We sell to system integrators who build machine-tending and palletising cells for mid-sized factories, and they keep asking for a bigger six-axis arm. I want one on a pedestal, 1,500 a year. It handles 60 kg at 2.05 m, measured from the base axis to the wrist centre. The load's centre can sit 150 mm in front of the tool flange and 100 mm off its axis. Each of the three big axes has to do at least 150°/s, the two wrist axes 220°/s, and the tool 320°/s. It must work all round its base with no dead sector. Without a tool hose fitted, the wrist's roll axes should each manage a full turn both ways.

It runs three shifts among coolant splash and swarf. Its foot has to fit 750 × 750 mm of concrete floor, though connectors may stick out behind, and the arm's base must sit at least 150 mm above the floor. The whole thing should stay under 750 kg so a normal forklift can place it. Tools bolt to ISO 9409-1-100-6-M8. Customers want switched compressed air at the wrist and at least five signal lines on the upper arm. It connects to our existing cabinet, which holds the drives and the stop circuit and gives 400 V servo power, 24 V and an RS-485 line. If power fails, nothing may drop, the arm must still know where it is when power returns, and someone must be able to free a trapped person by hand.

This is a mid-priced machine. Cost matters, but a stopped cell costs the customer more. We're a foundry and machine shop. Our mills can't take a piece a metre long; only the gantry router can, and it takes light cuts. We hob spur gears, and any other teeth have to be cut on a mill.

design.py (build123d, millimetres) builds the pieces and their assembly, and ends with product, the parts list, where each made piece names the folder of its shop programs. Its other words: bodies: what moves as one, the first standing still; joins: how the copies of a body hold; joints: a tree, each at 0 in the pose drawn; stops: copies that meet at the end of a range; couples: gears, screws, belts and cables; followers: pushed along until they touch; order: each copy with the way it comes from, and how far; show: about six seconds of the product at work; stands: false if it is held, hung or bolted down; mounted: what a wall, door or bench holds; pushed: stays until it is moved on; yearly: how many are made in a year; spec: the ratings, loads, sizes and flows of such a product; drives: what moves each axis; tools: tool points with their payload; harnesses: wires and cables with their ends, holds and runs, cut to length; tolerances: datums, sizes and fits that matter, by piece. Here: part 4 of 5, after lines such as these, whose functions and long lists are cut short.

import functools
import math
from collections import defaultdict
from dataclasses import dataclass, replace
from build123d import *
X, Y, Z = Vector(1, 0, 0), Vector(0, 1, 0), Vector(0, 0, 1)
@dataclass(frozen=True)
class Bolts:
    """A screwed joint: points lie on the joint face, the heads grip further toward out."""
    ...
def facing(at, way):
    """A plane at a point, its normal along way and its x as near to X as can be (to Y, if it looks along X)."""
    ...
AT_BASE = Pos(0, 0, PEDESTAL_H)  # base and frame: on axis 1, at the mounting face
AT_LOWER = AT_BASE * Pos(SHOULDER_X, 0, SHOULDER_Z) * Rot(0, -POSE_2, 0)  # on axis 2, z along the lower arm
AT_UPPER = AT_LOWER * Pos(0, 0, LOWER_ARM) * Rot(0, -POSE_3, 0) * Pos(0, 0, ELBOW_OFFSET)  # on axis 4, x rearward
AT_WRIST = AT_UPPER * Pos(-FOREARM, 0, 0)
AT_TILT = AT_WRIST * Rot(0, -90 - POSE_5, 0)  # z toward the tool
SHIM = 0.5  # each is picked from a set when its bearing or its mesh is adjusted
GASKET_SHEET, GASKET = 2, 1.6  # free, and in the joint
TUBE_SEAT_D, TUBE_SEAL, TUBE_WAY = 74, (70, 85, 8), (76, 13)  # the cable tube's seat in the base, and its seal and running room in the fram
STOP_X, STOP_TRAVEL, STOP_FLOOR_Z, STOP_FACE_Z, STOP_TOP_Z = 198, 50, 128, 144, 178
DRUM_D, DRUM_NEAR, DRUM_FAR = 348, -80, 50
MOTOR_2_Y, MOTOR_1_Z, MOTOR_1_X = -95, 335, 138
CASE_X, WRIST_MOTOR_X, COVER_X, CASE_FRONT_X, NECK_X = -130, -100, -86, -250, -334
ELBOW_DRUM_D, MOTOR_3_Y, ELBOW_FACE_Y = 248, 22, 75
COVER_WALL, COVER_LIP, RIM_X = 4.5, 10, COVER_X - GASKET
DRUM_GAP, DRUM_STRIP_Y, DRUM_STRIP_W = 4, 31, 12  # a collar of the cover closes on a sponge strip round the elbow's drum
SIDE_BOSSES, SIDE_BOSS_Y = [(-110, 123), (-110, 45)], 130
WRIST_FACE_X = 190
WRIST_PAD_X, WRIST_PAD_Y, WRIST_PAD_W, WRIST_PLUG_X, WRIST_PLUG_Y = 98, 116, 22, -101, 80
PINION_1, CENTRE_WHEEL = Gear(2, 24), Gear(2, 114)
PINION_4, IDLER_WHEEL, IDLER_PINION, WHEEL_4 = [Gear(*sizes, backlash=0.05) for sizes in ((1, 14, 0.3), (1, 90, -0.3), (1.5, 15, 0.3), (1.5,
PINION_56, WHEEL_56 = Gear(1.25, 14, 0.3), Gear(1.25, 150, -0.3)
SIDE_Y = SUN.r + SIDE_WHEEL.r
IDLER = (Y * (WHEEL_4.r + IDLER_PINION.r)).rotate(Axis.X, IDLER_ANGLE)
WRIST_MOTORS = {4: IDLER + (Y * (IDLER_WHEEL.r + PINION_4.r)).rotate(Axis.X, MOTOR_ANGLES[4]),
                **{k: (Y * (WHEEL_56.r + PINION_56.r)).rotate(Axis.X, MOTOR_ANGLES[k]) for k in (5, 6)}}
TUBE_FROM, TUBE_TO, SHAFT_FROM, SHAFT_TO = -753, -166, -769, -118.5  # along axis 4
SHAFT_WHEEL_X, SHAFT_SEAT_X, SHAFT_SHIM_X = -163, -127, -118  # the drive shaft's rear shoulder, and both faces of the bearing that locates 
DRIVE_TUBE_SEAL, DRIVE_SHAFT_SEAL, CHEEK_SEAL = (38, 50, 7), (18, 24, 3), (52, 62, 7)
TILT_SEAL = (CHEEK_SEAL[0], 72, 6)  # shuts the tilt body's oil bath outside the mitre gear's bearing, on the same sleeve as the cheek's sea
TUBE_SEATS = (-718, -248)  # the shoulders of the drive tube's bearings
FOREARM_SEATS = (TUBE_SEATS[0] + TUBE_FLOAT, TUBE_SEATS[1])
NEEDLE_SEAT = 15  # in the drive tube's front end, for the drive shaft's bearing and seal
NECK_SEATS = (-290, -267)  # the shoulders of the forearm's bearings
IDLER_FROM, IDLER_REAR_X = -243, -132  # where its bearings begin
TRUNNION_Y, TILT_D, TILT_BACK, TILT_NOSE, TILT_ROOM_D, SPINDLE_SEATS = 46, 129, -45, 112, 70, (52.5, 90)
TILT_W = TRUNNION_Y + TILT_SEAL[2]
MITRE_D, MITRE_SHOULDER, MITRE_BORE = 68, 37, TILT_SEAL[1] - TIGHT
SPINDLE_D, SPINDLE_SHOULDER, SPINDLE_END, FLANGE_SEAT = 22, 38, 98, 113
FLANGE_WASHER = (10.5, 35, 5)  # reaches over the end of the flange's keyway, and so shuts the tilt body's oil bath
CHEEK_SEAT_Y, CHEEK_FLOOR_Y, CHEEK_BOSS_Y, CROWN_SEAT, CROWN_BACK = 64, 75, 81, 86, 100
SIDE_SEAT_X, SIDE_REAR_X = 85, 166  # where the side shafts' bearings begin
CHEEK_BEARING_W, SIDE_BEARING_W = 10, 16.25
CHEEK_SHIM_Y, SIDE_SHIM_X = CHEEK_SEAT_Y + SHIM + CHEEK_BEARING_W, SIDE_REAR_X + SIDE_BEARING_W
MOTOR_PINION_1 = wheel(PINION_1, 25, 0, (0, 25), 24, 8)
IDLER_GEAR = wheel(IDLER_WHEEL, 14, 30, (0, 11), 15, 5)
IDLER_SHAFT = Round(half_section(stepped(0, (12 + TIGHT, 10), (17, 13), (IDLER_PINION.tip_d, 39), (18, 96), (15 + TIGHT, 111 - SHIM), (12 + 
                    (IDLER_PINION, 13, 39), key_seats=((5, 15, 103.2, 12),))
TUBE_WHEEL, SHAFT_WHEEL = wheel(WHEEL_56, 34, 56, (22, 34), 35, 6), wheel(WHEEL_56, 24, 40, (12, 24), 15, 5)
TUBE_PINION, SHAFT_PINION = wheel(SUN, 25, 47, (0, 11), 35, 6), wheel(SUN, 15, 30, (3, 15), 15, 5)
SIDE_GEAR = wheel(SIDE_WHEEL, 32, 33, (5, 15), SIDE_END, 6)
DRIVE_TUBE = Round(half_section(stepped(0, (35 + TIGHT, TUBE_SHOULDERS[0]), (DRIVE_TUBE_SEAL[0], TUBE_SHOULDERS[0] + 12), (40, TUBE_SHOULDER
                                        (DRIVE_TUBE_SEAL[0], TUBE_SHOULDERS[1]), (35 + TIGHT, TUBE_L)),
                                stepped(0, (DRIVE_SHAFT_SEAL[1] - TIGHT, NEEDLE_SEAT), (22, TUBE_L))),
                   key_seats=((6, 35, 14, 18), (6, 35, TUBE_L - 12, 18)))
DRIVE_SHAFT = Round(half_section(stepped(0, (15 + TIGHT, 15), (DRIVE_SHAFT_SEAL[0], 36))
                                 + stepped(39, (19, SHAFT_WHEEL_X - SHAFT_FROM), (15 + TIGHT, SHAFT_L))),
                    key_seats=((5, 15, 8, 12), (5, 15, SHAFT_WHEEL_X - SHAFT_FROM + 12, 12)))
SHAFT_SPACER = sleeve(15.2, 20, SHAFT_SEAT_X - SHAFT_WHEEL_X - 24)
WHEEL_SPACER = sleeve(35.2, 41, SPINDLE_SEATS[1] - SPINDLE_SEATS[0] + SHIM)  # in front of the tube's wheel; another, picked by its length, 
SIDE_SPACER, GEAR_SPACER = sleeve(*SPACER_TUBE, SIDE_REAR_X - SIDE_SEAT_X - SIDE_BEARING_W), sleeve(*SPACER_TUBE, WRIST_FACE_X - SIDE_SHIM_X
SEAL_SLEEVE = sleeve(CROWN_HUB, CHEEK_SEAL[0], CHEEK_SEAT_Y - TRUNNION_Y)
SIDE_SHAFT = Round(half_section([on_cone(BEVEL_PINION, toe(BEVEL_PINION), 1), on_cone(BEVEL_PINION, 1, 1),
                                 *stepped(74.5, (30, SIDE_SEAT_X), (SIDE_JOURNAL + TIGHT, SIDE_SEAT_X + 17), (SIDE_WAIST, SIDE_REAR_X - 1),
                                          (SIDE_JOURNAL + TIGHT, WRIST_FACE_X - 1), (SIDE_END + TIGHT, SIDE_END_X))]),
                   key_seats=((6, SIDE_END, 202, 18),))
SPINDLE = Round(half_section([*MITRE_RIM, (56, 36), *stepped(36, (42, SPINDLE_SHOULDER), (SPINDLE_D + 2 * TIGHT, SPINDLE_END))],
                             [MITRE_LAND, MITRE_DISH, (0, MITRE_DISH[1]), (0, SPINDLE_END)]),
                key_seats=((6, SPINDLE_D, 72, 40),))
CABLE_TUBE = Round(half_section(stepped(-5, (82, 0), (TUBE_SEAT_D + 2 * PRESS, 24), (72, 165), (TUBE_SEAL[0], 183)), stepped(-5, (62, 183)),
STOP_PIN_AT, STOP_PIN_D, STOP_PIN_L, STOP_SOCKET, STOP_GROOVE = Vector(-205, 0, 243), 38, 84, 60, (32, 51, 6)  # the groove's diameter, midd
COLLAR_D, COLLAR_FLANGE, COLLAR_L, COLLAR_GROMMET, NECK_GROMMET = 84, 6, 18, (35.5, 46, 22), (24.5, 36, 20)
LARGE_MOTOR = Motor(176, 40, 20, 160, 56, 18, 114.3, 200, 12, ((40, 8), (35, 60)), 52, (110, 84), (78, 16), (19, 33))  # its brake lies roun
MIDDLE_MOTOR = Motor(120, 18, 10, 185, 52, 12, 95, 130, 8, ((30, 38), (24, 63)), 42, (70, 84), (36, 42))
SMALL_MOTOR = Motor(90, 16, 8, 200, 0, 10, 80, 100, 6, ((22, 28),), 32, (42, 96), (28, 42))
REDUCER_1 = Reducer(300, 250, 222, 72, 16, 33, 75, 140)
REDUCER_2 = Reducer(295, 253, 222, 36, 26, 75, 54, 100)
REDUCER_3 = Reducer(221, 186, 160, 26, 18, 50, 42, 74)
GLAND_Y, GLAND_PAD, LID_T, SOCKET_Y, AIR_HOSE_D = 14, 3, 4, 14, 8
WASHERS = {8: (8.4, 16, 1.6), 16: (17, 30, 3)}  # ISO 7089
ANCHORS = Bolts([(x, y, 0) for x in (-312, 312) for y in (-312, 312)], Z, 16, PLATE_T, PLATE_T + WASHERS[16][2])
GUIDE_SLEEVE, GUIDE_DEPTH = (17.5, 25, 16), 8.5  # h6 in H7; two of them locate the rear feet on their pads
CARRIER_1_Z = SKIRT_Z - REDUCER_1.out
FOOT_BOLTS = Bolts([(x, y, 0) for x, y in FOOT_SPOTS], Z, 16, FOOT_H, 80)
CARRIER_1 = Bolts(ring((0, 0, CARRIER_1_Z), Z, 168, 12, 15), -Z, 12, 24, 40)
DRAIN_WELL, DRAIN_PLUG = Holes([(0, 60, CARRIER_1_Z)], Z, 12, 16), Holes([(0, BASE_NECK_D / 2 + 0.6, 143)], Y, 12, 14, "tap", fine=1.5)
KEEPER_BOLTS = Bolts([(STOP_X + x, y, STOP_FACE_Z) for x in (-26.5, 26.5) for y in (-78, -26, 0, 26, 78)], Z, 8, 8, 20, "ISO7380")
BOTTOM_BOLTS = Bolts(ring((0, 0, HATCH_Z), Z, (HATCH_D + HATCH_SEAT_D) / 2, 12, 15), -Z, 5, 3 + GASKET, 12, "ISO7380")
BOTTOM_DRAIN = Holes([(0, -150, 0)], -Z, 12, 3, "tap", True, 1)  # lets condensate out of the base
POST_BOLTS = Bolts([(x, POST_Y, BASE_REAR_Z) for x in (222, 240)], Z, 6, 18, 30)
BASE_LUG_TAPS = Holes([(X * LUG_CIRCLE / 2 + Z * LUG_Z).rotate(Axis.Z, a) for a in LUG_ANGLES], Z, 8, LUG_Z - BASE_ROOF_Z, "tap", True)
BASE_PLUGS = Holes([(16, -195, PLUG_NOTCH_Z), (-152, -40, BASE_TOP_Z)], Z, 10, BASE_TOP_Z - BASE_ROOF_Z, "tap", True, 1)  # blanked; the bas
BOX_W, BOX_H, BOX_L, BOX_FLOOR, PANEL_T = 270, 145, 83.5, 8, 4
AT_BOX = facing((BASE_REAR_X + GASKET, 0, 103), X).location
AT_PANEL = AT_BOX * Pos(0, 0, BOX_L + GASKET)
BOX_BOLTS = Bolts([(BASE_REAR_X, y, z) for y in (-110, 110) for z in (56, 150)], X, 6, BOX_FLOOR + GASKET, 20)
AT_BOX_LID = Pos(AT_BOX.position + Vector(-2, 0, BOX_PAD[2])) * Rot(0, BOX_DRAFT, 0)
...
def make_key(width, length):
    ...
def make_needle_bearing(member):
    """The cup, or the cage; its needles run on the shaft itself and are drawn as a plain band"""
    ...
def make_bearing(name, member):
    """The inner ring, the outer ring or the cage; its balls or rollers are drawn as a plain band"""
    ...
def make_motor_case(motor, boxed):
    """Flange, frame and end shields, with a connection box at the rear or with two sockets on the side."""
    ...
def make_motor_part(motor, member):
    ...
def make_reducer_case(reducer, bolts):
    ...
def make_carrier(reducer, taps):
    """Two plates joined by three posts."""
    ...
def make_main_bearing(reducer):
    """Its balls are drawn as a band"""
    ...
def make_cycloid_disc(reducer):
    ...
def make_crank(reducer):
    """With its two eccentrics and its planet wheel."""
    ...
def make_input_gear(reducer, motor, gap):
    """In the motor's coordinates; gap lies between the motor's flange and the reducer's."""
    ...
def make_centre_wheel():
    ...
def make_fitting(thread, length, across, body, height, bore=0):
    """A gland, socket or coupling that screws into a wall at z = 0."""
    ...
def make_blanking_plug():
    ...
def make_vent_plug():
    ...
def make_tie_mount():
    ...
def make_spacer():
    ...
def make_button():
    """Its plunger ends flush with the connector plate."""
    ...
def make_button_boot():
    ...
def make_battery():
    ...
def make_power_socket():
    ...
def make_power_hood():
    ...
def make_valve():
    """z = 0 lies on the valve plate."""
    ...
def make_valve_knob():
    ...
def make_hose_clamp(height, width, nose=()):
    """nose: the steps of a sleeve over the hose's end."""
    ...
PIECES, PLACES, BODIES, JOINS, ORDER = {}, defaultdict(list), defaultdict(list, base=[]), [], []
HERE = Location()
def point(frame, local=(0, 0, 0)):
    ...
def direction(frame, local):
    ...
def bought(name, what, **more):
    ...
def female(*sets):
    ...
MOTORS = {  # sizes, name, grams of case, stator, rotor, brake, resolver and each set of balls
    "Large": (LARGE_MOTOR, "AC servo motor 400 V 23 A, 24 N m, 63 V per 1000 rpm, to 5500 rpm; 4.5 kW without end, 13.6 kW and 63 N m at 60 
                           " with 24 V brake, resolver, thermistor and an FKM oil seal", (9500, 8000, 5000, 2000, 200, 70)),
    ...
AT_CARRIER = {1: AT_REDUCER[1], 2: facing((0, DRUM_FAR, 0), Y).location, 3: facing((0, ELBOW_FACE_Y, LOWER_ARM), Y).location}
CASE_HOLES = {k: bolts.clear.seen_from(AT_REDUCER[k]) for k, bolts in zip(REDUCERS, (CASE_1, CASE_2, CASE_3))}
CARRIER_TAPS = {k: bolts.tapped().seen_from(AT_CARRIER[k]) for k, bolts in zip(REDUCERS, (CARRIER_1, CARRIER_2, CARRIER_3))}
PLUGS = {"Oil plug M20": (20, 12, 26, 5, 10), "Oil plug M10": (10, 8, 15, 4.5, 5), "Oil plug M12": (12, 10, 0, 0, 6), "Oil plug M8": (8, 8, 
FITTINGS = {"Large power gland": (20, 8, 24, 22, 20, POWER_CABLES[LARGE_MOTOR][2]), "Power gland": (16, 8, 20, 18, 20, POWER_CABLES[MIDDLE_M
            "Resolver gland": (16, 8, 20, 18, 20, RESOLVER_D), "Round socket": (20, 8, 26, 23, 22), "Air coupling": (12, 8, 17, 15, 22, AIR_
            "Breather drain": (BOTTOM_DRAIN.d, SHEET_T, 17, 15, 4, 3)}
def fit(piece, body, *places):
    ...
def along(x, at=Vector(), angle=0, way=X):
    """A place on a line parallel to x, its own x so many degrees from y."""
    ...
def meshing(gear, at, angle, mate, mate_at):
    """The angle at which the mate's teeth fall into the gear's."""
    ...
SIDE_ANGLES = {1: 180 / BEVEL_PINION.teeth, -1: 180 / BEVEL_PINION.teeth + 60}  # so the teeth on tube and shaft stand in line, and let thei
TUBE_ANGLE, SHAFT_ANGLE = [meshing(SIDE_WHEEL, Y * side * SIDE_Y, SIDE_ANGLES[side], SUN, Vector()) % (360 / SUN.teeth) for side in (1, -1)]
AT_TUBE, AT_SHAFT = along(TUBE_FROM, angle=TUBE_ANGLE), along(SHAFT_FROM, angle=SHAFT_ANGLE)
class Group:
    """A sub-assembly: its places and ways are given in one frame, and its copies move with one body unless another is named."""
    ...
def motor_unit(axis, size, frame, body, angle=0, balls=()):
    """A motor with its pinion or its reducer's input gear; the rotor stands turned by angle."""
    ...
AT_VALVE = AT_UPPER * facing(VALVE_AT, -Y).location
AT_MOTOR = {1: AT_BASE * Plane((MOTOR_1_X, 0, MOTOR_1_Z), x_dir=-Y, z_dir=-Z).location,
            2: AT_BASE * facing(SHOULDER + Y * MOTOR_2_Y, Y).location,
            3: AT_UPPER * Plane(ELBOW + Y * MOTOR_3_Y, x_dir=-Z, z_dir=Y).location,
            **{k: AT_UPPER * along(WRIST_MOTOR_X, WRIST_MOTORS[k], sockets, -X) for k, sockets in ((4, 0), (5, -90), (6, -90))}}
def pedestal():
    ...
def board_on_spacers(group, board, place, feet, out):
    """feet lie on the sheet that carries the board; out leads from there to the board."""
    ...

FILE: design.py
def measuring_unit():
    group = Group("measuring unit", AT_BASE, "base")
    group.put("Board tray", Pos(TRAY_AT))
    board_on_spacers(group, "Measuring board", AT_MEASURING, MEASURING_SPOTS, Z)
    group.put(bought("Backup battery", "primary lithium battery pack 7.2 V 2.6 Ah with protection diode, fuse and leads", material="ABS",
                     finish="black plastic", grams=70), AT_BATTERY, Z, 50)
    group.screw(BATTERY_BOLTS)
    group.earth_screw(SCREEN_BOLT)
    return group


def connector_plate():
    group = Group("connector plate", AT_BASE * AT_PANEL, "base")
    group.put("Connector plate")
    socket = bought("Power socket", "heavy-duty bulkhead socket Han 24 B, 500 V, with a modular frame: 4 contacts of 70 A, 8 of 40 A, 20 of 16 A,"
                                    " and two first-mating PE terminals", material="aluminium", finish="grey paint", grams=390)
    group.put(socket, Pos(POWER_AT + Z * PANEL_T), Z, 30)
    group.screw(POWER_BOLTS)
    group.at_each("Round socket", [p + Z * PANEL_T for p in (SIGNAL_AT, USER_AT)], Z, 50)
    group.at_each("Air coupling", [AIR_AT + Z * PANEL_T], Z, 50)
    group.earth_screw(PANEL_EARTH)
    boot = bought("Button boot", f"sealing boot for a push button, for a hole of {BUTTON_HOLE}", material="silicone", finish="black rubber", flexible=True)
    group.at_each(boot, [BRAKE_AT + Vector(p) for p in BUTTONS], Z, 20, snap="Connector plate-1")
    group.put("Button guard", Pos(0, 0, PANEL_T), Z, 30)
    group.screw(GUARD_BOLTS)
    button = bought("Brake button", "tactile switch for boards, 12 x 12, closing, 32 V 50 mA", material="PA6", finish="black plastic", grams=3)
    group.put(button, [Pos(BRAKE_AT + Vector(u, v, -SPACER_H)) for u, v in BUTTONS], -Z, 30, solder="Brake board-1")
    board_on_spacers(group, "Brake board", Pos(BRAKE_AT - Z * (SPACER_H + BOARD_T)), BRAKE_SPOTS, -Z)
    group.take(measuring_unit(), -Z, 60)
    group.on(AT_BASE).earth_screw(TRAY_BOLTS, 0)
    return group


def base_with_stop():
    group = Group("base with stop", AT_BASE, "base")
    group.put("Base")
    group.put("Stop block", Pos(STOP_X, 0, STOP_FLOOR_Z), Z, 80, "stop block")
    group.put("Stop keeper", AT_KEEPER, Z, 80)
    group.screw(KEEPER_BOLTS)
    group.plug(DRAIN_PLUG, 120)
    group.plug(BASE_PLUGS)
    group.set_screw(BASE_LUG_TAPS, 16)
    return group


def column():
    """The frame, reducer 1 and the base, built upside down."""
    group = Group("column", AT_BASE, "frame")
    frame = group.put("Frame")
    group.seal(TUBE_SEAL, facing((0, 0, SKIRT_ROOF_Z + TUBE_SEAL[2]), -Z).location, -Z, 150, frame)
    group.put("Stop pin", facing(STOP_PIN_AT, -Z).location, -Z, 100)
    group.set_screw(STOP_PIN_TAP, 16, 2)
    group.reducer(1, AT_BASE * AT_CARRIER[1], "base", -Z, 150)
    group.screw(CASE_1)
    fixed = group.on(AT_BASE, "base")
    fixed.take(base_with_stop(), -Z, 100)
    fixed.screw(CARRIER_1, 200)
    fixed.put("Cable tube", Pos(0, 0, CARRIER_1_Z - CARRIER_1.grip), -Z, 340, press="Base-1")
    fixed.gasket("Box gasket", AT_BOX * Pos(0, 0, -GASKET), 30)
    fixed.washer(EARTH_SPACER, EARTH_BOLT.points, X)
    fixed.put("Connection box", AT_BOX, X, 50)
    fixed.screw(BOX_BOLTS, 120)
    fixed.earth_screw(EARTH_BOLT)
    fixed.gasket("Plate gasket", AT_BOX * Pos(0, 0, BOX_L), 30)
    return group


def lower_arm():
    group = Group("lower arm", AT_LOWER, "lower arm")
    group.put("Lower arm")
    group.put("Damper", AT_DAMPERS, -Y, 50)
    group.put("Damper cap", [p * Pos(0, 0, DAMPER_T) for p in AT_DAMPERS], -Y, 50)
    group.screw(DAMPER_BOLTS)
    return group


def tilt():
    group = Group("tilt", AT_TILT, "tilt")
    body = group.put("Tilt body")
    rings, (rear, front) = (("flange", "Tool flange-1"), ("tilt", body)), SPINDLE_SEATS
    group.bearing("32907", Pos(0, 0, front), Z, 40, *rings)
    group.seal((45, 55, 6), facing((0, 0, TILT_NOSE - 0.5), -Z).location, Z, 30, body)
    flange = group.put("Tool flange", HERE, Z, 90, "flange")
    group.put("Wheel spacer", Pos(0, 0, rear - SHIM), -Z, 150, "flange")
    group.shim(45, 55, facing((0, 0, rear), -Z).location, 110)  # sets the mesh of the mitre gears
    group.bearing("32907", Pos(0, 0, SPINDLE_SHOULDER), -Z, 110, *rings)
    unit = Group("spindle", AT_TILT, "flange")
    unit.key(HERE, SPINDLE.key_seats[0], unit.put("Spindle", press=flange))
    group.take(unit, -Z, 160)
    group.washer(FLANGE_WASHER, FLANGE_BOLT.points, Z, "flange", "hardened washer")
    group.screw(FLANGE_BOLT, body="flange")
    group.end_cap(TILT_ROOM_D, 8, Pos(0, 0, TILT_BACK + 0.5), -Z, body)
    mitre = group.put("Mitre gear", AT_CROWN[-1], -Y, 60, "crown 6")
    group.bearing("61811", AT_CROWN[-1] * Pos(0, 0, MITRE_SHOULDER), -Y, 50, ("crown 6", mitre), ("tilt", body))
    group.seal(TILT_SEAL, facing((0, -TILT_W, 0), Y).location, -Y, 30, body)
    for holes in TILT_PLUGS:
        group.plug(holes)
    return group


def wrist():
    group = Group("wrist", AT_WRIST, "forearm")
    housing = group.put("Wrist housing")
    group.take(tilt(), -Z, 160)
    for axis, side, crown_body in ((5, 1, "tilt"), (6, -1, "crown 6")):
        line, angle, body = Y * side * SIDE_Y, SIDE_ANGLES[side], f"side shaft {axis}"
        unit = Group(body, AT_WRIST, body)
        shaft = unit.put("Side shaft", along(0, line, angle))
        rings = (body, shaft), ("forearm", None), "side cage" if axis == 6 else None
        unit.bearing("30205", along(SIDE_SEAT_X, line), X, 160, *rings)
        unit.put("Side spacer", along(SIDE_SEAT_X + SIDE_BEARING_W, line), X, 150)
        unit.bearing("30205", along(SIDE_REAR_X, line), X, 60, *rings)
        group.shim(45, 52, along(SIDE_SEAT_X - SHIM, line), 130)  # sets the pinion's mounting distance
        group.take(unit, X, 170)
        group.circlip(52, 45, along(SIDE_SHIM_X, line), 50, housing)
        group.put("Gear spacer", along(SIDE_SHIM_X, line), X, 50, body)
        group.key(along(0, line, angle), SIDE_SHAFT.key_seats[0], shaft, body)
        group.put("Side gear", along(WRIST_FACE_X + 32, line, angle, -X) if axis == 5 else along(WRIST_FACE_X, line, angle), X, 50, body, press=shaft)
        end = Bolts([line + X * (WRIST_FACE_X + 32)], X, 8, 2, 16, "ISO7380")
        group.washer((8.4, 24, 2), end.points, X, body)
        group.screw(end, body=body)
        cheek = group.on(AT_WRIST * AT_CROWN[side])
        cheek.seal(CHEEK_SEAL, Pos(0, 0, CHEEK_SEAL_Y), Z, 90, housing)
        cheek.dowels(replace(CROWN_DOWELS, out=Z), 16, 100, crown_body)
        cheek.put("Seal sleeve", Pos(0, 0, TRUNNION_Y), Z, 90, crown_body)
        cheek.shim(45, 55, Pos(0, 0, CHEEK_SEAT_Y), 80, crown_body)  # picked so that the crown's screws nip sleeve and inner ring
        cheek.shim(63, 70, Pos(0, 0, CHEEK_SEAT_Y), 80)  # sets the crown's mounting distance
        cheek.bearing("4510", Pos(0, 0, CHEEK_SEAT_Y + SHIM), Z, 80, (crown_body, None), ("forearm", housing))
        cheek.circlip(70, 56, Pos(0, 0, CHEEK_SHIM_Y), 60, housing)
        cheek.put("Crown wheel", HERE, Z, 90, crown_body)
        cheek.screw(CROWN_BOLTS, body=crown_body)
        dome, (d, flank, width) = Group(f"dome {axis}", cheek.frame, "forearm"), DOME_GROOVES[0]
        dome.put("Wrist dome")
        dome.step(dome.o_ring(d - 0.4, Pos(0, 0, flank + width / 2)), -Z, 20)
        cheek.take(dome, Z, 50)
    for holes in DOME_SCREWS:
        group.set_screw(holes, 10)
    group.plug(WRIST_PLUGS)
    return group


def forearm():
    group = Group("forearm", AT_UPPER, "drive tube")
    arm = group.put("Forearm", body="forearm")
    tube = group.put("Drive tube", AT_TUBE, X, 570)
    # These seals and the one in the tube keep the oil in the wrist and in the gear case
    for x, floor, out, seated in zip(TUBE_SEATS, FOREARM_SEATS, (-X, X), (None, arm)):
        group.on(AT_UPPER, "forearm").seal(DRIVE_TUBE_SEAL, along(floor - out.X * (DRIVE_TUBE_SEAL[2] + 1), way=out), out, 100, arm)
        group.bearing("61907", along(x, way=out), out, 100, ("drive tube", tube), ("forearm", seated))
    group.seal(DRIVE_SHAFT_SEAL, along(TUBE_FROM + NEEDLE_SEAT, way=-X), -X, 50, tube)
    group.bearing("HK1812", AT_TUBE, -X, 50, None, ("drive tube", tube), "shaft cage")
    group.key(AT_TUBE, DRIVE_TUBE.key_seats[0], tube)
    group.put("Tube pinion", AT_TUBE, -X, 60, press=tube)
    return group


def arm_housing():
    group = Group("arm housing", AT_UPPER, "arm housing")
    group.put("Arm housing")
    neck = group.put("Cable neck", AT_NECK, -X, 30)
    group.grommet("Cable grommet", NECK_GROMMET, AT_NECK * Pos(0, 0, 36), neck)
    group.screw(NECK_BOLTS, 280)
    for holes in ELBOW_PLUGS:
        group.plug(holes, 12)
    strip = bought("Sponge strip", f"self-adhesive EPDM sponge strip {DRUM_STRIP_W} x 6, cut to length", material="foam", finish="black rubber", flexible=True)
    group.put(strip, HERE, X, 230, glue="Arm housing-1")
    group.reducer(3, AT_LOWER * AT_CARRIER[3], "lower arm", Y, 120)
    group.screw(CASE_3)
    return group


def upper_arm():
    group = Group("upper arm", AT_UPPER, "arm housing")
    case = group.put("Gear case")
    rings = ("forearm", "Forearm-1"), ("arm housing", case)
    group.bearing("32018", along(NECK_SEATS[0] - 32), -X, 60, *rings)
    group.seal((120, 150, 12), along(NECK_X), -X, 30, case)
    group.take(forearm(), -X, 180)
    group.bearing("32018", along(NECK_SEATS[1]), X, 150, *rings)
    group.shim(90, 110, along(NECK_SEATS[1] + 32), 130, "forearm", 1)
    idler_angle = meshing(WHEEL_4, Vector(), 0, IDLER_PINION, IDLER)
    at_idler = along(IDLER_FROM, IDLER, idler_angle)
    unit = Group("idler", AT_UPPER, "idler")  # its front bearing is pressed on at the bench
    idler = unit.put("Idler shaft", at_idler)
    unit.bearing("7201", at_idler, -X, 20, ("idler", idler), ("arm housing", None))
    group.take(unit, X, 130)
    group.put("Forearm wheel", AT_FOREARM_WHEEL, X, 130, "forearm")
    group.screw(FOREARM_WHEEL_BOLTS, 140, "forearm")
    group.put("Wheel spacer", along(TUBE_SEATS[1] + 10), X, 130, "drive tube")
    group.key(AT_TUBE, DRIVE_TUBE.key_seats[1], "Drive tube-1", "drive tube")
    group.put("Tube wheel", along(TUBE_TO - 34, angle=TUBE_ANGLE), X, 90, "drive tube", press="Drive tube-1")
    shaft = group.put("Drive shaft", AT_SHAFT, X, 680, "drive shaft")
    for seat_sizes in DRIVE_SHAFT.key_seats:
        group.key(AT_SHAFT, seat_sizes, shaft, "drive shaft")
    group.put("Shaft pinion", AT_SHAFT, -X, 30, "drive shaft", press=shaft)
    group.put("Shaft wheel", along(SHAFT_WHEEL_X + 24, angle=SHAFT_ANGLE, way=-X), X, 70, "drive shaft", press=shaft)
    group.put("Shaft spacer", along(SHAFT_WHEEL_X + 24), X, 40, "drive shaft")
    group.key(at_idler, IDLER_SHAFT.key_seats[0], idler, "idler")
    group.put("Idler gear", along(CASE_X - 17, IDLER, idler_angle), X, 40, "idler", press=idler)
    group.shim(12, 18, along(IDLER_REAR_X - SHIM, IDLER), 20, "idler")
    group.bearing("7201", along(IDLER_REAR_X, IDLER), X, 20, ("idler", idler), ("arm housing", None))
    group.end_cap(ANVIL_WAY.d, ANVIL_CAP, along(CASE_FRONT_X + 0.5, IDLER), -X, case)
    group.dowels(replace(CASE_DOWELS, out=X), 20)
    group.take(arm_housing(), X, 100)
    group.screw_on_washers(GEAR_CASE_BOLTS, 150)
    group.screw_on_washers(CASE_REAR_BOLT, 70)
    group.bearing("6002", along(SHAFT_SEAT_X), X, 50, ("drive shaft", shaft), ("arm housing", None), "shaft cage")
    group.washer((6.4, 18, 1.6), SHAFT_BOLT.points, X, "drive shaft")
    group.screw(SHAFT_BOLT, body="drive shaft")
    group.circlip(32, 26, along(SHAFT_SHIM_X), 50, "Arm housing-1")
    group.end_cap(32, 7, along(SHAFT_MOUTH.X - 8), X, "Arm housing-1")
    for holes in CASE_PLUGS:
        group.plug(holes, 30)
    for axis, (wheel, at, angle, pinion, balls) in {4: (IDLER_WHEEL, IDLER, idler_angle, PINION_4, ()),
                                                    5: (WHEEL_56, Vector(), TUBE_ANGLE, PINION_56, ("motor 5 balls",)),
                                                    6: (WHEEL_56, Vector(), SHAFT_ANGLE, PINION_56, ("motor 6 front balls", "motor 6 rear balls"))}.items():
        tooth = Plane(AT_MOTOR[axis]).to_local_coords(Vector(point(AT_UPPER, WRIST_MOTORS[axis] + 100 * Y.rotate(Axis.X, meshing(wheel, at, angle, pinion,
                                                                                                                                 WRIST_MOTORS[axis])))))
        group.take(motor_unit(axis, "Small", AT_MOTOR[axis], "arm housing", math.degrees(math.atan2(tooth.Y, tooth.X)), balls), X, 350)
        group.screw(WRIST_MOTOR_BOLTS[axis], 260)
    group.take(motor_unit(3, "Middle", AT_MOTOR[3], "arm housing"), -Y, 330)
    group.screw(MOTOR_3_BOLTS, 240)
    group.dowels(BELL_DOWELS, 16, body="forearm")
    group.take(wrist(), -X, 60)
    group.on(AT_WRIST, "forearm").screw(WRIST_BOLTS)
    group.on(AT_UPPER, "forearm").plug(FOREARM_PLUG)
    group.put("User bracket", AT_USER_BRACKET, -Z, 120)
    group.screw(USER_BOLTS, 60)
    for piece, tap in zip(("Air coupling", "Round socket"), USER_TAPS):
        group.at_each(piece, tap.points, -Y)
    cap = bought("Blanking plug", "push-in blanking plug 8", material="PP", finish="red plastic")
    group.at_each(cap, [Vector(USER_TAPS[0].points[0]) - Y * FITTINGS["Air coupling"][4]], -Y, press="Air coupling-1")  # a collet grips it
    group.put("Tall cable bracket", AT_ELBOW_BRACKET, Y, 50)
    group.screw(bracket_bolts(AT_ELBOW_BRACKET))
    return group


def dress_pack(robot):
    kinds = {"Hose clamp": "gripping clamp", "Hose strap": "fixing strap", "Hose end clamp": "gripping clamp with end sleeve"}
    clamp, strap, end_clamp = [bought(name, f"{what} for a hose bundle of 40, with two brass inserts M6", material="PA6", finish="black plastic",
                                      threads=female(clamp_bolts().tapped(7))) for name, what in kinds.items()]
    group = Group("dress pack", AT_UPPER, "arm housing")
    group.put("Valve plate", upright(SIDE_BOSS_Y))
    group.put("Hose rail", AT_RAIL, Y, 30)
    group.screw(RAIL_BOLTS)
    for piece, at in ((clamp, FRONT_CLAMP_AT), (strap, REAR_CLAMP_AT)):
        group.put(piece, Pos(at), Z, 30)
        group.screw(clamp_bolts(at, VALVE_PLATE_T))
    what, place = "5/2 solenoid valve unit 24 V 2 W with regulator and manual override", AT_VALVE
    valve = bought("Valve", what, material="aluminium", finish="black plastic", grams=900,
                   threads=female(VALVE_BOLTS.tapped().seen_from(facing(VALVE_AT, -Y).location)))
    group.step(fit(valve, group.body, place) + fit(bought("Valve knob", what, material="PA6", finish="#d8401c plastic", grams=12), group.body, place), -Y, 90)
    group.screw(VALVE_BOLTS)
    robot.on(AT_UPPER).take(group, Y, 250)
    robot.on(AT_UPPER, "arm housing").screw(VALVE_PLATE_BOLTS)
    group = Group("wrist bracket", AT_WRIST, "forearm")
    group.put("Wrist bracket", upright(-WRIST_PAD_Y - WRIST_BRACKET_T))
    group.put(end_clamp, Pos(WRIST_CLAMP_AT), Z, 30)
    group.screw(clamp_bolts(WRIST_CLAMP_AT, WRIST_BRACKET_T), 180)
    robot.on(AT_WRIST).take(group, -Y, 300)
    robot.on(AT_WRIST, "forearm").screw(WRIST_PAD_BOLTS[-1])


def manipulator():
    """Built on a stand that is open below: the harness is led down the cable tube and tied by hand through the hatch, which is shut before the lids and the elbow cover."""
    robot = Group("manipulator", HERE, "base")
    base, frame, arm, top = robot.on(AT_BASE), robot.on(AT_BASE, "frame"), robot.on(AT_LOWER, "lower arm"), robot.on(AT_UPPER, "arm housing")
    base.take(column(), Z, 100)
    base.put("Calibration post", AT_POST, X, 200)
    base.screw(POST_BOLTS, 200)
    frame.reducer(2, AT_LOWER * AT_CARRIER[2], "lower arm", Y, 350)
    frame.screw(CASE_2)
    for axis, size, bolts in ((1, "Middle", MOTOR_1_BOLTS), (2, "Large", MOTOR_2_BOLTS)):
        frame.take(motor_unit(axis, size, AT_MOTOR[axis], "frame", 180 / PINION_1.teeth), bolts.out, 480)
        frame.screw(bolts, 280)
    for holes in (DRUM_PLUG_TAPS, SKIRT_PLUG, ROOF_PLUGS):
        frame.plug(holes, 30)
    frame.put(bought("Tie mount", "screw-on cable tie mount for M5", material="PA6", finish="white plastic"), AT_TIE_MOUNT, X, 200)
    frame.screw(TIE_MOUNT_BOLT, 40)
    collar = frame.put("Cable collar", AT_COLLAR, -Y, 100)
    frame.grommet("Collar grommet", COLLAR_GROMMET, AT_COLLAR * Pos(0, 0, COLLAR_L - COLLAR_GROMMET[2]), collar)
    frame.screw(COLLAR_BOLTS)
    frame.put("Short cable bracket", AT_FAR_BRACKET, Y, 100)
    frame.screw(bracket_bolts(AT_FAR_BRACKET))
    arm.take(lower_arm(), Y, 250)
    arm.screw(CARRIER_2)
    for place in AT_ARM_BRACKETS:
        arm.on(AT_LOWER * place).put("Long cable bracket", HERE, [Z, -X * 265, Z * 150])
        arm.screw(bracket_bolts(place), 130)
    arm.take(upper_arm(), -Y, 150)
    arm.screw(CARRIER_3)
    base.take(connector_plate(), X, 240)
    robot.on(AT_BASE * AT_PANEL).screw(PANEL_BOLTS)
    base.gasket("Bottom gasket", AT_BOTTOM * Pos(0, 0, SHEET_T), 80, -Z)
    base.put("Bottom cover", AT_BOTTOM, -Z, 80)
    base.screw(BOTTOM_BOLTS)
    base.on(AT_BASE * AT_BOTTOM).at_each("Breather drain", BOTTOM_DRAIN.points, -Z)
    base.put("Box lid", AT_BOX_LID, Z, 30)  # covers the pad for an optional signal lamp
    base.on(AT_BASE * AT_BOX_LID).screw(BOX_LID_BOLTS, 40)
    for axis, size in ((1, "Middle"), (2, "Large")):
        lid, bolts = robot.on(AT_MOTOR[axis], "frame"), MOTORS[size][0].lid_bolts
        lid.gasket(f"{size} lid gasket", Pos(0, 0, bolts.heads[0].Z + LID_T), 60, -Z)
        lid.put(f"{size} motor lid", Pos(0, 0, bolts.heads[0].Z), -Z, 60)
        lid.screw(bolts, 60)
    frame.on(PLACES["Large motor lid"][0]).screw(LID_EARTH, 60)
    top.gasket("Cover gasket", Plane.YZ.offset(RIM_X).location, 300)
    top.put("Elbow cover", HERE, X, 300)
    top.screw(COVER_BOLTS, beside=lambda head: Y * head.Y)
    vent = bought("Vent plug", f"snap-in vent plug with membrane, IP67, for a hole of {VENTS.d}", material="TPE", finish="white plastic", flexible=True)
    top.at_each(vent, VENTS.points, X, 20, snap="Elbow cover-1")
    return robot

def put_together():
    robot = pedestal()
    robot.take(manipulator(), Z, 100)
    robot.on(AT_BASE).screw_on_washers(FOOT_BOLTS, finish="blackened steel", beside=lambda head: head - Z * head.Z)
    hood = bought("Power hood", "heavy-duty plug with hood and locking lever, Han 24 B modular", material="aluminium", finish="grey paint", grams=480)
    robot.on(AT_BASE * AT_PANEL).put(hood, Pos(POWER_AT + Z * PANEL_T), Z, 40, press="Power socket-1")
    dress_pack(robot)
    ORDER.extend(robot.steps)


put_together()


def placed(piece, shape):
    return [place * shape for place in PLACES[piece]]


if __name__ == "__main__":
    assembly = Compound(children=[
        *placed("Floor plate", make_floor_plate()),  # Floor plate
        *placed("Pedestal drum", make_pedestal_drum()),  # Pedestal drum
        *placed("Top plate", make_top_plate()),  # Top plate
        *placed("Pedestal pad", make_pedestal_pad()),  # Pedestal pad
        *placed("Base", make_base()),  # Base
        *placed("Lower arm", make_lower_arm()),  # Lower arm
        *placed("Forearm", make_forearm()),  # Forearm
        *placed("Frame", make_frame()),  # Frame
        *placed("Arm housing", make_arm_housing()),  # Arm housing
        *placed("Gear case", make_gear_case()),  # Gear case
        *placed("Elbow cover", make_elbow_cover()),  # Elbow cover
        *placed("Wrist housing", make_wrist_housing()),  # Wrist housing
        *placed("Wrist dome", make_wrist_dome()),  # Wrist dome
        *placed("Connection box", make_connection_box()),  # Connection box
        *placed("Large motor lid", make_sheet(SHEETS["Large motor lid"])),  # Large motor lid
        *placed("Middle motor lid", make_sheet(SHEETS["Middle motor lid"])),  # Middle motor lid
        *placed("Cable neck", make_cable_neck()),  # Cable neck
        *placed("Bottom cover", make_sheet(SHEETS["Bottom cover"])),  # Bottom cover
        *placed("Cable collar", make_cable_collar()),  # Cable collar
        *placed("User bracket", make_sheet(SHEETS["User bracket"])),  # User bracket
        *placed("Short cable bracket", make_sheet(SHEETS["Short cable bracket"])),  # Short cable bracket
        *placed("Long cable bracket", make_sheet(SHEETS["Long cable bracket"])),  # Long cable bracket
        *placed("Tall cable bracket", make_sheet(SHEETS["Tall cable bracket"])),  # Tall cable bracket
        *placed("Damper cap", make_sheet(SHEETS["Damper cap"])),  # Damper cap
        *placed("Calibration post", make_sheet(SHEETS["Calibration post"])),  # Calibration post
        *placed("Connector plate", make_sheet(SHEETS["Connector plate"])),  # Connector plate
        *placed("Valve plate", make_sheet(SHEETS["Valve plate"])),  # Valve plate
        *placed("Hose rail", make_sheet(SHEETS["Hose rail"])),  # Hose rail
        *placed("Wrist bracket", make_sheet(SHEETS["Wrist bracket"])),  # Wrist bracket
        *placed("Wheel spacer", make_round(WHEEL_SPACER)),  # Wheel spacer
        *placed("Side spacer", make_round(SIDE_SPACER)),  # Side spacer
        *placed("Cable tube", make_round(CABLE_TUBE)),  # Cable tube
        *placed("Stop pin", make_stop_pin()),  # Stop pin
        *placed("Tilt body", make_tilt_body()),  # Tilt body
        *placed("Tool flange", make_tool_flange()),  # Tool flange
        *placed("Drive tube", make_round(DRIVE_TUBE)),  # Drive tube
        *placed("Drive shaft", make_drive_shaft()),  # Drive shaft
        *placed("Motor 1 pinion", make_round(MOTOR_PINION_1)),  # Motor 1 pinion
        *placed("Motor 4 pinion", make_motor_pinion(4)),  # Motor 4 pinion
        *placed("Motor 5 pinion", make_motor_pinion(5)),  # Motor 5 pinion
        *placed("Motor 6 pinion", make_motor_pinion(6)),  # Motor 6 pinion
        *placed("Idler gear", make_round(IDLER_GEAR)),  # Idler gear
        *placed("Idler shaft", make_round(IDLER_SHAFT)),  # Idler shaft
        *placed("Forearm wheel", make_forearm_wheel()),  # Forearm wheel
        *placed("Tube wheel", make_round(TUBE_WHEEL)),  # Tube wheel
        *placed("Shaft wheel", make_round(SHAFT_WHEEL)),  # Shaft wheel
        *placed("Tube pinion", make_round(TUBE_PINION)),  # Tube pinion
        *placed("Shaft pinion", make_round(SHAFT_PINION)),  # Shaft pinion
        *placed("Side gear", make_round(SIDE_GEAR)),  # Side gear
        *placed("Side shaft", make_side_shaft()),  # Side shaft
        *placed("Crown wheel", make_crown_wheel()),  # Crown wheel
        *placed("Mitre gear", make_mitre_gear()),  # Mitre gear
        *placed("Spindle", make_spindle()),  # Spindle
        *placed("Damper", make_damper()),  # Damper
        *placed("Measuring board", make_board(MEASURING_BOARD)),  # Measuring board
        *placed("Brake board", make_board(BRAKE_BOARD)),  # Brake board
        *placed("Board tray", make_sheet(SHEETS["Board tray"])),  # Board tray
        *placed("Gear spacer", make_round(GEAR_SPACER)),  # Gear spacer
        *placed("Seal sleeve", make_round(SEAL_SLEEVE)),  # Seal sleeve
        *placed("Shaft spacer", make_round(SHAFT_SPACER)),  # Shaft spacer
        *placed("Stop block", make_stop_block()),  # Stop block
        *placed("Stop keeper", make_sheet(SHEETS["Stop keeper"])),  # Stop keeper
        *placed("Box lid", make_sheet(SHEETS["Box lid"])),  # Box lid
        *placed("Large lid gasket", make_gasket(GASKETS["Large lid gasket"])),  # Large lid gasket
        *placed("Middle lid gasket", make_gasket(GASKETS["Middle lid gasket"])),  # Middle lid gasket
        *placed("Plate gasket", make_gasket(GASKETS["Plate gasket"])),  # Plate gasket
        *placed("Bottom gasket", make_gasket(GASKETS["Bottom gasket"])),  # Bottom gasket
        *placed("Cover gasket", make_gasket(GASKETS["Cover gasket"])),  # Cover gasket
        *placed("Button guard", make_sheet(SHEETS["Button guard"])),  # Button guard
        *placed("Box gasket", make_gasket(GASKETS["Box gasket"])),  # Box gasket
        *placed("Air coupling", make_fitting(*FITTINGS["Air coupling"])),  # Air coupling
        *placed("Backup battery", make_battery()),  # Backup battery
        *placed("Bearing 4510 inner", make_bearing("4510", "inner")),  # Bearing 4510 inner
        *placed("Bearing 4510 outer", make_bearing("4510", "outer")),  # Bearing 4510 outer
        *placed("Bearing 6002 cage", make_bearing("6002", "cage")),  # Bearing 6002 cage
        *placed("Bearing 6002 inner", make_bearing("6002", "inner")),  # Bearing 6002 inner
        *placed("Bearing 6002 outer", make_bearing("6002", "outer")),  # Bearing 6002 outer
        *placed("Bearing 7201 inner", make_bearing("7201", "inner")),  # Bearing 7201 inner
        *placed("Bearing 7201 outer", make_bearing("7201", "outer")),  # Bearing 7201 outer
        *placed("Bearing 30205 cage", make_bearing("30205", "cage")),  # Bearing 30205 cage
        *placed("Bearing 30205 inner", make_bearing("30205", "inner")),  # Bearing 30205 inner
        *placed("Bearing 30205 outer", make_bearing("30205", "outer")),  # Bearing 30205 outer
        *placed("Bearing 32018 inner", make_bearing("32018", "inner")),  # Bearing 32018 inner
        *placed("Bearing 32018 outer", make_bearing("32018", "outer")),  # Bearing 32018 outer
        *placed("Bearing 32907 inner", make_bearing("32907", "inner")),  # Bearing 32907 inner
        *placed("Bearing 32907 outer", make_bearing("32907", "outer")),  # Bearing 32907 outer
        *placed("Bearing 61811 inner", make_bearing("61811", "inner")),  # Bearing 61811 inner
        *placed("Bearing 61811 outer", make_bearing("61811", "outer")),  # Bearing 61811 outer
        *placed("Bearing 61907 inner", make_bearing("61907", "inner")),  # Bearing 61907 inner
        *placed("Bearing 61907 outer", make_bearing("61907", "outer")),  # Bearing 61907 outer
        *placed("Bearing HK1812 cage", make_needle_bearing("cage")),  # Bearing HK1812 cage
        *placed("Bearing HK1812 outer", make_needle_bearing("outer")),  # Bearing HK1812 outer
        *placed("Blanking plug", make_blanking_plug()),  # Blanking plug
        *placed("Board spacer", make_spacer()),  # Board spacer
        *placed("Brake button", make_button()),  # Brake button
        *placed("Breather drain", make_fitting(*FITTINGS["Breather drain"])),  # Breather drain
        *placed("Button boot", make_button_boot()),  # Button boot
        *placed("Button screw M5x10", make_screw("ISO7380", 5, 10)),  # Button screw M5x10
        *placed("Button screw M5x12", make_screw("ISO7380", 5, 12)),  # Button screw M5x12
        *placed("Button screw M6x12", make_screw("ISO7380", 6, 12)),  # Button screw M6x12
        *placed("Button screw M8x16", make_screw("ISO7380", 8, 16)),  # Button screw M8x16
        *placed("Button screw M8x20", make_screw("ISO7380", 8, 20)),  # Button screw M8x20
        *placed("Cable grommet", make_ring(*NECK_GROMMET)),  # Cable grommet
        *placed("Circlip 32", make_circlip(32)),  # Circlip 32
        *placed("Circlip 52", make_circlip(52)),  # Circlip 52
        *placed("Circlip 70", make_circlip(70)),  # Circlip 70
        *placed("Collar grommet", make_ring(*COLLAR_GROMMET)),  # Collar grommet
        *placed("Dowel 6x16", make_ring(0, 6, 16)),  # Dowel 6x16
        *placed("Dowel 8x20", make_ring(0, 8, 20)),  # Dowel 8x20
        *placed("End cap 10", make_ring(0, ANVIL_WAY.d, ANVIL_CAP)),  # End cap 10
        *placed("End cap 32", make_ring(0, SHAFT_BORE, 7)),  # End cap 32
        *placed("End cap 70", make_ring(0, TILT_ROOM_D, 8)),  # End cap 70
        *placed("Floor anchor", make_screw("ISO4762", ANCHORS.size, ANCHORS.length)),  # Floor anchor
        *placed("Guide sleeve", make_ring(*GUIDE_SLEEVE)),  # Guide sleeve
        *placed("Hose clamp", make_hose_clamp(CLAMP_H, 32)),  # Hose clamp
        *placed("Hose end clamp", make_hose_clamp(CLAMP_H, 32, CLAMP_NOSE)),  # Hose end clamp
        *placed("Hose strap", make_hose_clamp(STRAP_H, 20)),  # Hose strap
        *placed("Key 5x12", make_key(5, 12)),  # Key 5x12
        *placed("Key 6x18", make_key(6, 18)),  # Key 6x18
        *placed("Key 6x40", make_key(6, 40)),  # Key 6x40
        *placed("Key 8x20", make_key(8, 20)),  # Key 8x20
        *placed("Key 10x40", make_key(10, 40)),  # Key 10x40
        *placed("Large motor balls", make_motor_part(LARGE_MOTOR, "balls")),  # Large motor balls
        *placed("Large motor brake", make_motor_part(LARGE_MOTOR, "brake")),  # Large motor brake
        *placed("Large motor case with box", make_motor_case(LARGE_MOTOR, True)),  # Large motor case with box
        *placed("Large motor lip seal", make_lip_seal(*LARGE_MOTOR.seal)),  # Large motor lip seal
        *placed("Large motor resolver", make_motor_part(LARGE_MOTOR, "resolver")),  # Large motor resolver
        *placed("Large motor rotor", make_motor_part(LARGE_MOTOR, "rotor")),  # Large motor rotor
        *placed("Large motor stator", make_motor_part(LARGE_MOTOR, "stator")),  # Large motor stator
        *placed("Large power gland", make_fitting(*FITTINGS["Large power gland"])),  # Large power gland
        *placed("Lip seal 18x24x3", make_lip_seal(*DRIVE_SHAFT_SEAL)),  # Lip seal 18x24x3
        *placed("Lip seal 38x50x7", make_lip_seal(*DRIVE_TUBE_SEAL)),  # Lip seal 38x50x7
        *placed("Lip seal 45x55x6", make_lip_seal(45, 55, 6)),  # Lip seal 45x55x6
        *placed("Lip seal 52x62x7", make_lip_seal(*CHEEK_SEAL)),  # Lip seal 52x62x7
        *placed("Lip seal 52x72x6", make_lip_seal(*TILT_SEAL)),  # Lip seal 52x72x6
        *placed("Lip seal 70x85x8", make_lip_seal(*TUBE_SEAL)),  # Lip seal 70x85x8
        *placed("Lip seal 120x150x12", make_lip_seal(120, 150, 12)),  # Lip seal 120x150x12
        *placed("Middle motor balls", make_motor_part(MIDDLE_MOTOR, "balls")),  # Middle motor balls
        *placed("Middle motor brake", make_motor_part(MIDDLE_MOTOR, "brake")),  # Middle motor brake
        *placed("Middle motor case", make_motor_case(MIDDLE_MOTOR, False)),  # Middle motor case
        *placed("Middle motor case with box", make_motor_case(MIDDLE_MOTOR, True)),  # Middle motor case with box
        *placed("Middle motor lip seal", make_lip_seal(*MIDDLE_MOTOR.seal)),  # Middle motor lip seal
        *placed("Middle motor resolver", make_motor_part(MIDDLE_MOTOR, "resolver")),  # Middle motor resolver
        *placed("Middle motor rotor", make_motor_part(MIDDLE_MOTOR, "rotor")),  # Middle motor rotor
        *placed("Middle motor stator", make_motor_part(MIDDLE_MOTOR, "stator")),  # Middle motor stator
        *placed("O-ring 83", make_o_ring(83, 2)),  # O-ring 83
        *placed("O-ring 98", make_o_ring(98, 2)),  # O-ring 98
        *placed("O-ring 117", make_o_ring(117.3, 2)),  # O-ring 117
        *placed("O-ring 153", make_o_ring(153.4, 2)),  # O-ring 153
        *placed("O-ring 182", make_o_ring(182.4, 2)),  # O-ring 182
        *placed("O-ring 246", make_o_ring(246.4, 2)),  # O-ring 246
        *placed("O-ring 249", make_o_ring(249.4, 2)),  # O-ring 249
        *placed("Oil plug M8", make_plug(*PLUGS["Oil plug M8"])),  # Oil plug M8
        *placed("Oil plug M10", make_plug(*PLUGS["Oil plug M10"])),  # Oil plug M10
        *placed("Oil plug M12", make_plug(*PLUGS["Oil plug M12"])),  # Oil plug M12
        *placed("Oil plug M20", make_plug(*PLUGS["Oil plug M20"])),  # Oil plug M20
        *placed("Power gland", make_fitting(*FITTINGS["Power gland"])),  # Power gland
        *placed("Power hood", make_power_hood()),  # Power hood
        *placed("Power socket", make_power_socket()),  # Power socket
        *placed("Reducer 1 carrier", make_carrier(REDUCER_1, CARRIER_TAPS[1])),  # Reducer 1 carrier
        *placed("Reducer 1 case", make_reducer_case(REDUCER_1, CASE_HOLES[1])),  # Reducer 1 case
        *placed("Reducer 1 crank", make_crank(REDUCER_1)),  # Reducer 1 crank
        *placed("Reducer 1 disc", make_cycloid_disc(REDUCER_1)),  # Reducer 1 disc
        *placed("Reducer 1 input gear", make_centre_wheel()),  # Reducer 1 input gear
        *placed("Reducer 1 lip seal", make_lip_seal(*REDUCER_1.seal)),  # Reducer 1 lip seal
        *placed("Reducer 1 main bearing", make_main_bearing(REDUCER_1)),  # Reducer 1 main bearing
        *placed("Reducer 2 carrier", make_carrier(REDUCER_2, CARRIER_TAPS[2])),  # Reducer 2 carrier
        *placed("Reducer 2 case", make_reducer_case(REDUCER_2, CASE_HOLES[2])),  # Reducer 2 case
        *placed("Reducer 2 crank", make_crank(REDUCER_2)),  # Reducer 2 crank
        *placed("Reducer 2 disc", make_cycloid_disc(REDUCER_2)),  # Reducer 2 disc
        *placed("Reducer 2 input gear", make_input_gear(REDUCER_2, LARGE_MOTOR, DRUM_FAR - MOTOR_2_Y)),  # Reducer 2 input gear
        *placed("Reducer 2 lip seal", make_lip_seal(*REDUCER_2.seal)),  # Reducer 2 lip seal
        *placed("Reducer 2 main bearing", make_main_bearing(REDUCER_2)),  # Reducer 2 main bearing
        *placed("Reducer 3 carrier", make_carrier(REDUCER_3, CARRIER_TAPS[3])),  # Reducer 3 carrier
        *placed("Reducer 3 case", make_reducer_case(REDUCER_3, CASE_HOLES[3])),  # Reducer 3 case
        *placed("Reducer 3 crank", make_crank(REDUCER_3)),  # Reducer 3 crank
        *placed("Reducer 3 disc", make_cycloid_disc(REDUCER_3)),  # Reducer 3 disc
        *placed("Reducer 3 input gear", make_input_gear(REDUCER_3, MIDDLE_MOTOR, ELBOW_FACE_Y - MOTOR_3_Y)),  # Reducer 3 input gear
        *placed("Reducer 3 lip seal", make_lip_seal(*REDUCER_3.seal)),  # Reducer 3 lip seal
        *placed("Reducer 3 main bearing", make_main_bearing(REDUCER_3)),  # Reducer 3 main bearing
        *placed("Resolver gland", make_fitting(*FITTINGS["Resolver gland"])),  # Resolver gland
        *placed("Round socket", make_fitting(*FITTINGS["Round socket"])),  # Round socket
        *placed("Screw M3x6", make_screw("ISO4762", 3, 6)),  # Screw M3x6
        *placed("Screw M4x8", make_screw("ISO4762", 4, 8)),  # Screw M4x8
        *placed("Screw M4x12", make_screw("ISO4762", 4, 12)),  # Screw M4x12
        *placed("Screw M5x6", make_screw("ISO4762", 5, 6)),  # Screw M5x6
        *placed("Screw M5x10", make_screw("ISO4762", 5, 10)),  # Screw M5x10
        *placed("Screw M5x12", make_screw("ISO4762", 5, 12)),  # Screw M5x12
        *placed("Screw M5x16", make_screw("ISO4762", 5, 16)),  # Screw M5x16
        *placed("Screw M5x20", make_screw("ISO4762", 5, 20)),  # Screw M5x20
        *placed("Screw M5x25", make_screw("ISO4762", 5, 25)),  # Screw M5x25
        *placed("Screw M6x10", make_screw("ISO4762", 6, 10)),  # Screw M6x10
        *placed("Screw M6x12", make_screw("ISO4762", 6, 12)),  # Screw M6x12
        *placed("Screw M6x16", make_screw("ISO4762", 6, 16)),  # Screw M6x16
        *placed("Screw M6x20", make_screw("ISO4762", 6, 20)),  # Screw M6x20
        *placed("Screw M6x30", make_screw("ISO4762", 6, 30)),  # Screw M6x30
        *placed("Screw M8x16", make_screw("ISO4762", 8, 16)),  # Screw M8x16
        *placed("Screw M8x25", make_screw("ISO4762", 8, 25)),  # Screw M8x25
        *placed("Screw M8x30", make_screw("ISO4762", 8, 30)),  # Screw M8x30
        *placed("Screw M8x50", make_screw("ISO4762", 8, 50)),  # Screw M8x50
        *placed("Screw M8x60", make_screw("ISO4762", 8, 60)),  # Screw M8x60
        *placed("Screw M8x80", make_screw("ISO4762", 8, 80)),  # Screw M8x80
        *placed("Screw M10x35", make_screw("ISO4762", 10, 35)),  # Screw M10x35
        *placed("Screw M10x70", make_screw("ISO4762", 10, 70)),  # Screw M10x70
        *placed("Screw M12x35", make_screw("ISO4762", 12, 35)),  # Screw M12x35
        *placed("Screw M12x40", make_screw("ISO4762", 12, 40)),  # Screw M12x40
        *placed("Screw M12x45", make_screw("ISO4762", 12, 45)),  # Screw M12x45
        *placed("Screw M16x80", make_screw("ISO4762", 16, 80)),  # Screw M16x80
        *placed("Set screw M5x10", make_set_screw(5, 10)),  # Set screw M5x10
        *placed("Set screw M8x16", make_set_screw(8, 16)),  # Set screw M8x16
        *placed("Shim 12x18x0.5", make_ring(12, 18, 0.5)),  # Shim 12x18x0.5
        *placed("Shim 26x32x0.5", make_ring(26, 32, 0.5)),  # Shim 26x32x0.5
        *placed("Shim 45x52x0.5", make_ring(45, 52, 0.5)),  # Shim 45x52x0.5
        *placed("Shim 45x55x0.5", make_ring(45, 55, 0.5)),  # Shim 45x55x0.5
        *placed("Shim 56x70x0.5", make_ring(56, 70, 0.5)),  # Shim 56x70x0.5
        *placed("Shim 63x70x0.5", make_ring(63, 70, 0.5)),  # Shim 63x70x0.5
        *placed("Shim 90x110x1", make_ring(90, 110, 1)),  # Shim 90x110x1
        *placed("Small motor balls", make_motor_part(SMALL_MOTOR, "balls")),  # Small motor balls
        *placed("Small motor brake", make_motor_part(SMALL_MOTOR, "brake")),  # Small motor brake
        *placed("Small motor case", make_motor_case(SMALL_MOTOR, False)),  # Small motor case
        *placed("Small motor lip seal", make_lip_seal(*SMALL_MOTOR.seal)),  # Small motor lip seal
        *placed("Small motor resolver", make_motor_part(SMALL_MOTOR, "resolver")),  # Small motor resolver
        *placed("Small motor rotor", make_motor_part(SMALL_MOTOR, "rotor")),  # Small motor rotor
        *placed("Small motor stator", make_motor_part(SMALL_MOTOR, "stator")),  # Small motor stator
        *placed("Sponge strip", make_sponge_strip()),  # Sponge strip
        *placed("Spring pin", make_spring_pin()),  # Spring pin
        *placed("Tie mount", make_tie_mount()),  # Tie mount
        *placed("Toothed washer M5", make_ring(*TOOTHED_WASHER)),  # Toothed washer M5
        *placed("Valve", make_valve()),  # Valve
        *placed("Valve knob", make_valve_knob()),  # Valve knob
        *placed("Vent plug", make_vent_plug()),  # Vent plug
        *placed("Washer 6.4x18x1.6", make_ring(6.4, 18, 1.6)),  # Washer 6.4x18x1.6
        *placed("Washer 8.4x24x2", make_ring(8.4, 24, 2)),  # Washer 8.4x24x2
        *placed("Washer 10.5x35x5", make_ring(*FLANGE_WASHER)),  # Washer 10.5x35x5
        *placed("Washer M8", make_ring(*WASHERS[8])),  # Washer M8
        *placed("Washer M16", make_ring(*WASHERS[16])),  # Washer M16
    ])


# ================================================================ wiring
# Supply rails, all from the controller's cabinet, whose two-channel stop circuit cuts the drives and the release line:
#   U, V, W 1 to 6   400 V from six inverters, with PE: power socket -> a power cable to each motor. Rated, peak and contacts:
#                    23 A, 60 A, 70 A (axis 2); 8.5 A, 22 A, 40 A (1, 3); 3 A, 6 A, 16 A (4 to 6)
#   PE               the socket's first-mating frame -> 6 mm2 to the base, and 6 mm2 to the connector plate
#   SCREEN           each power cable's screen: from its motor's case, by its drain wire and a splice, to a lug on the tray;
#                    each resolver cable's: by its drain wire to pin 9 of J1 to J6, and through the board's plated holes and spacers to the tray
#   RELEASE          24 V 3.2 A from the brake contactor: power socket -> brake board J1 -> J2 -> two cores of each power cable -> brake
#   +24V             24 V 3.2 A for release by hand: power socket -> brake board J1 -> six transistors, each worked by a button -> J2
#   +24V, RS-485     24 V 0.4 A: signal socket -> measuring board J7; its exciter and inputs: J1 to J6 -> a screened cable to each resolver and thermistor
#   BATTERY          7.2 V, 0.1 mA on average: backup battery -> measuring board J8, which sleeps, and pulses the resolvers to count their turns
#   USER 1 to 8      24 V 1 A: user socket -> user cable -> socket on the upper arm, two lines on to the valve's coil
BRAKE_AMPS = {1: 0.6, 2: 0.9, 3: 0.6, 4: 0.35, 5: 0.35, 6: 0.35}
PHASE_AMPS = {1: 8.5, 2: 23, 3: 8.5, 4: 3, 5: 3, 6: 3}
CABLE_GREY = "white"
BUNDLE_R = {"whole": 14, "upper": 14}
on_base, on_arm, on_top = [lambda *local, frame=frame: point(frame, local) for frame in (AT_BASE, AT_LOWER, AT_UPPER)]
AT_PLATE = AT_BASE * AT_PANEL


def end(copy, by, frame, at, out, row=None, **more):
    return {"on": copy, "by": by, "at": point(frame, at), "out": direction(frame, out), **({"row": direction(frame, row)} if row else {}), **more}


def hold(frame, at, way, **how):
    return {**how, "at": point(frame, at), "along": direction(frame, way)}


def tied(kind, copy, place, bundle="upper"):
    reach, height = BRACKETS[kind]
    return hold(place, (reach + 18, 0, height + BUNDLE_R[bundle]), X, tie=f"{kind} cable bracket-{copy}")
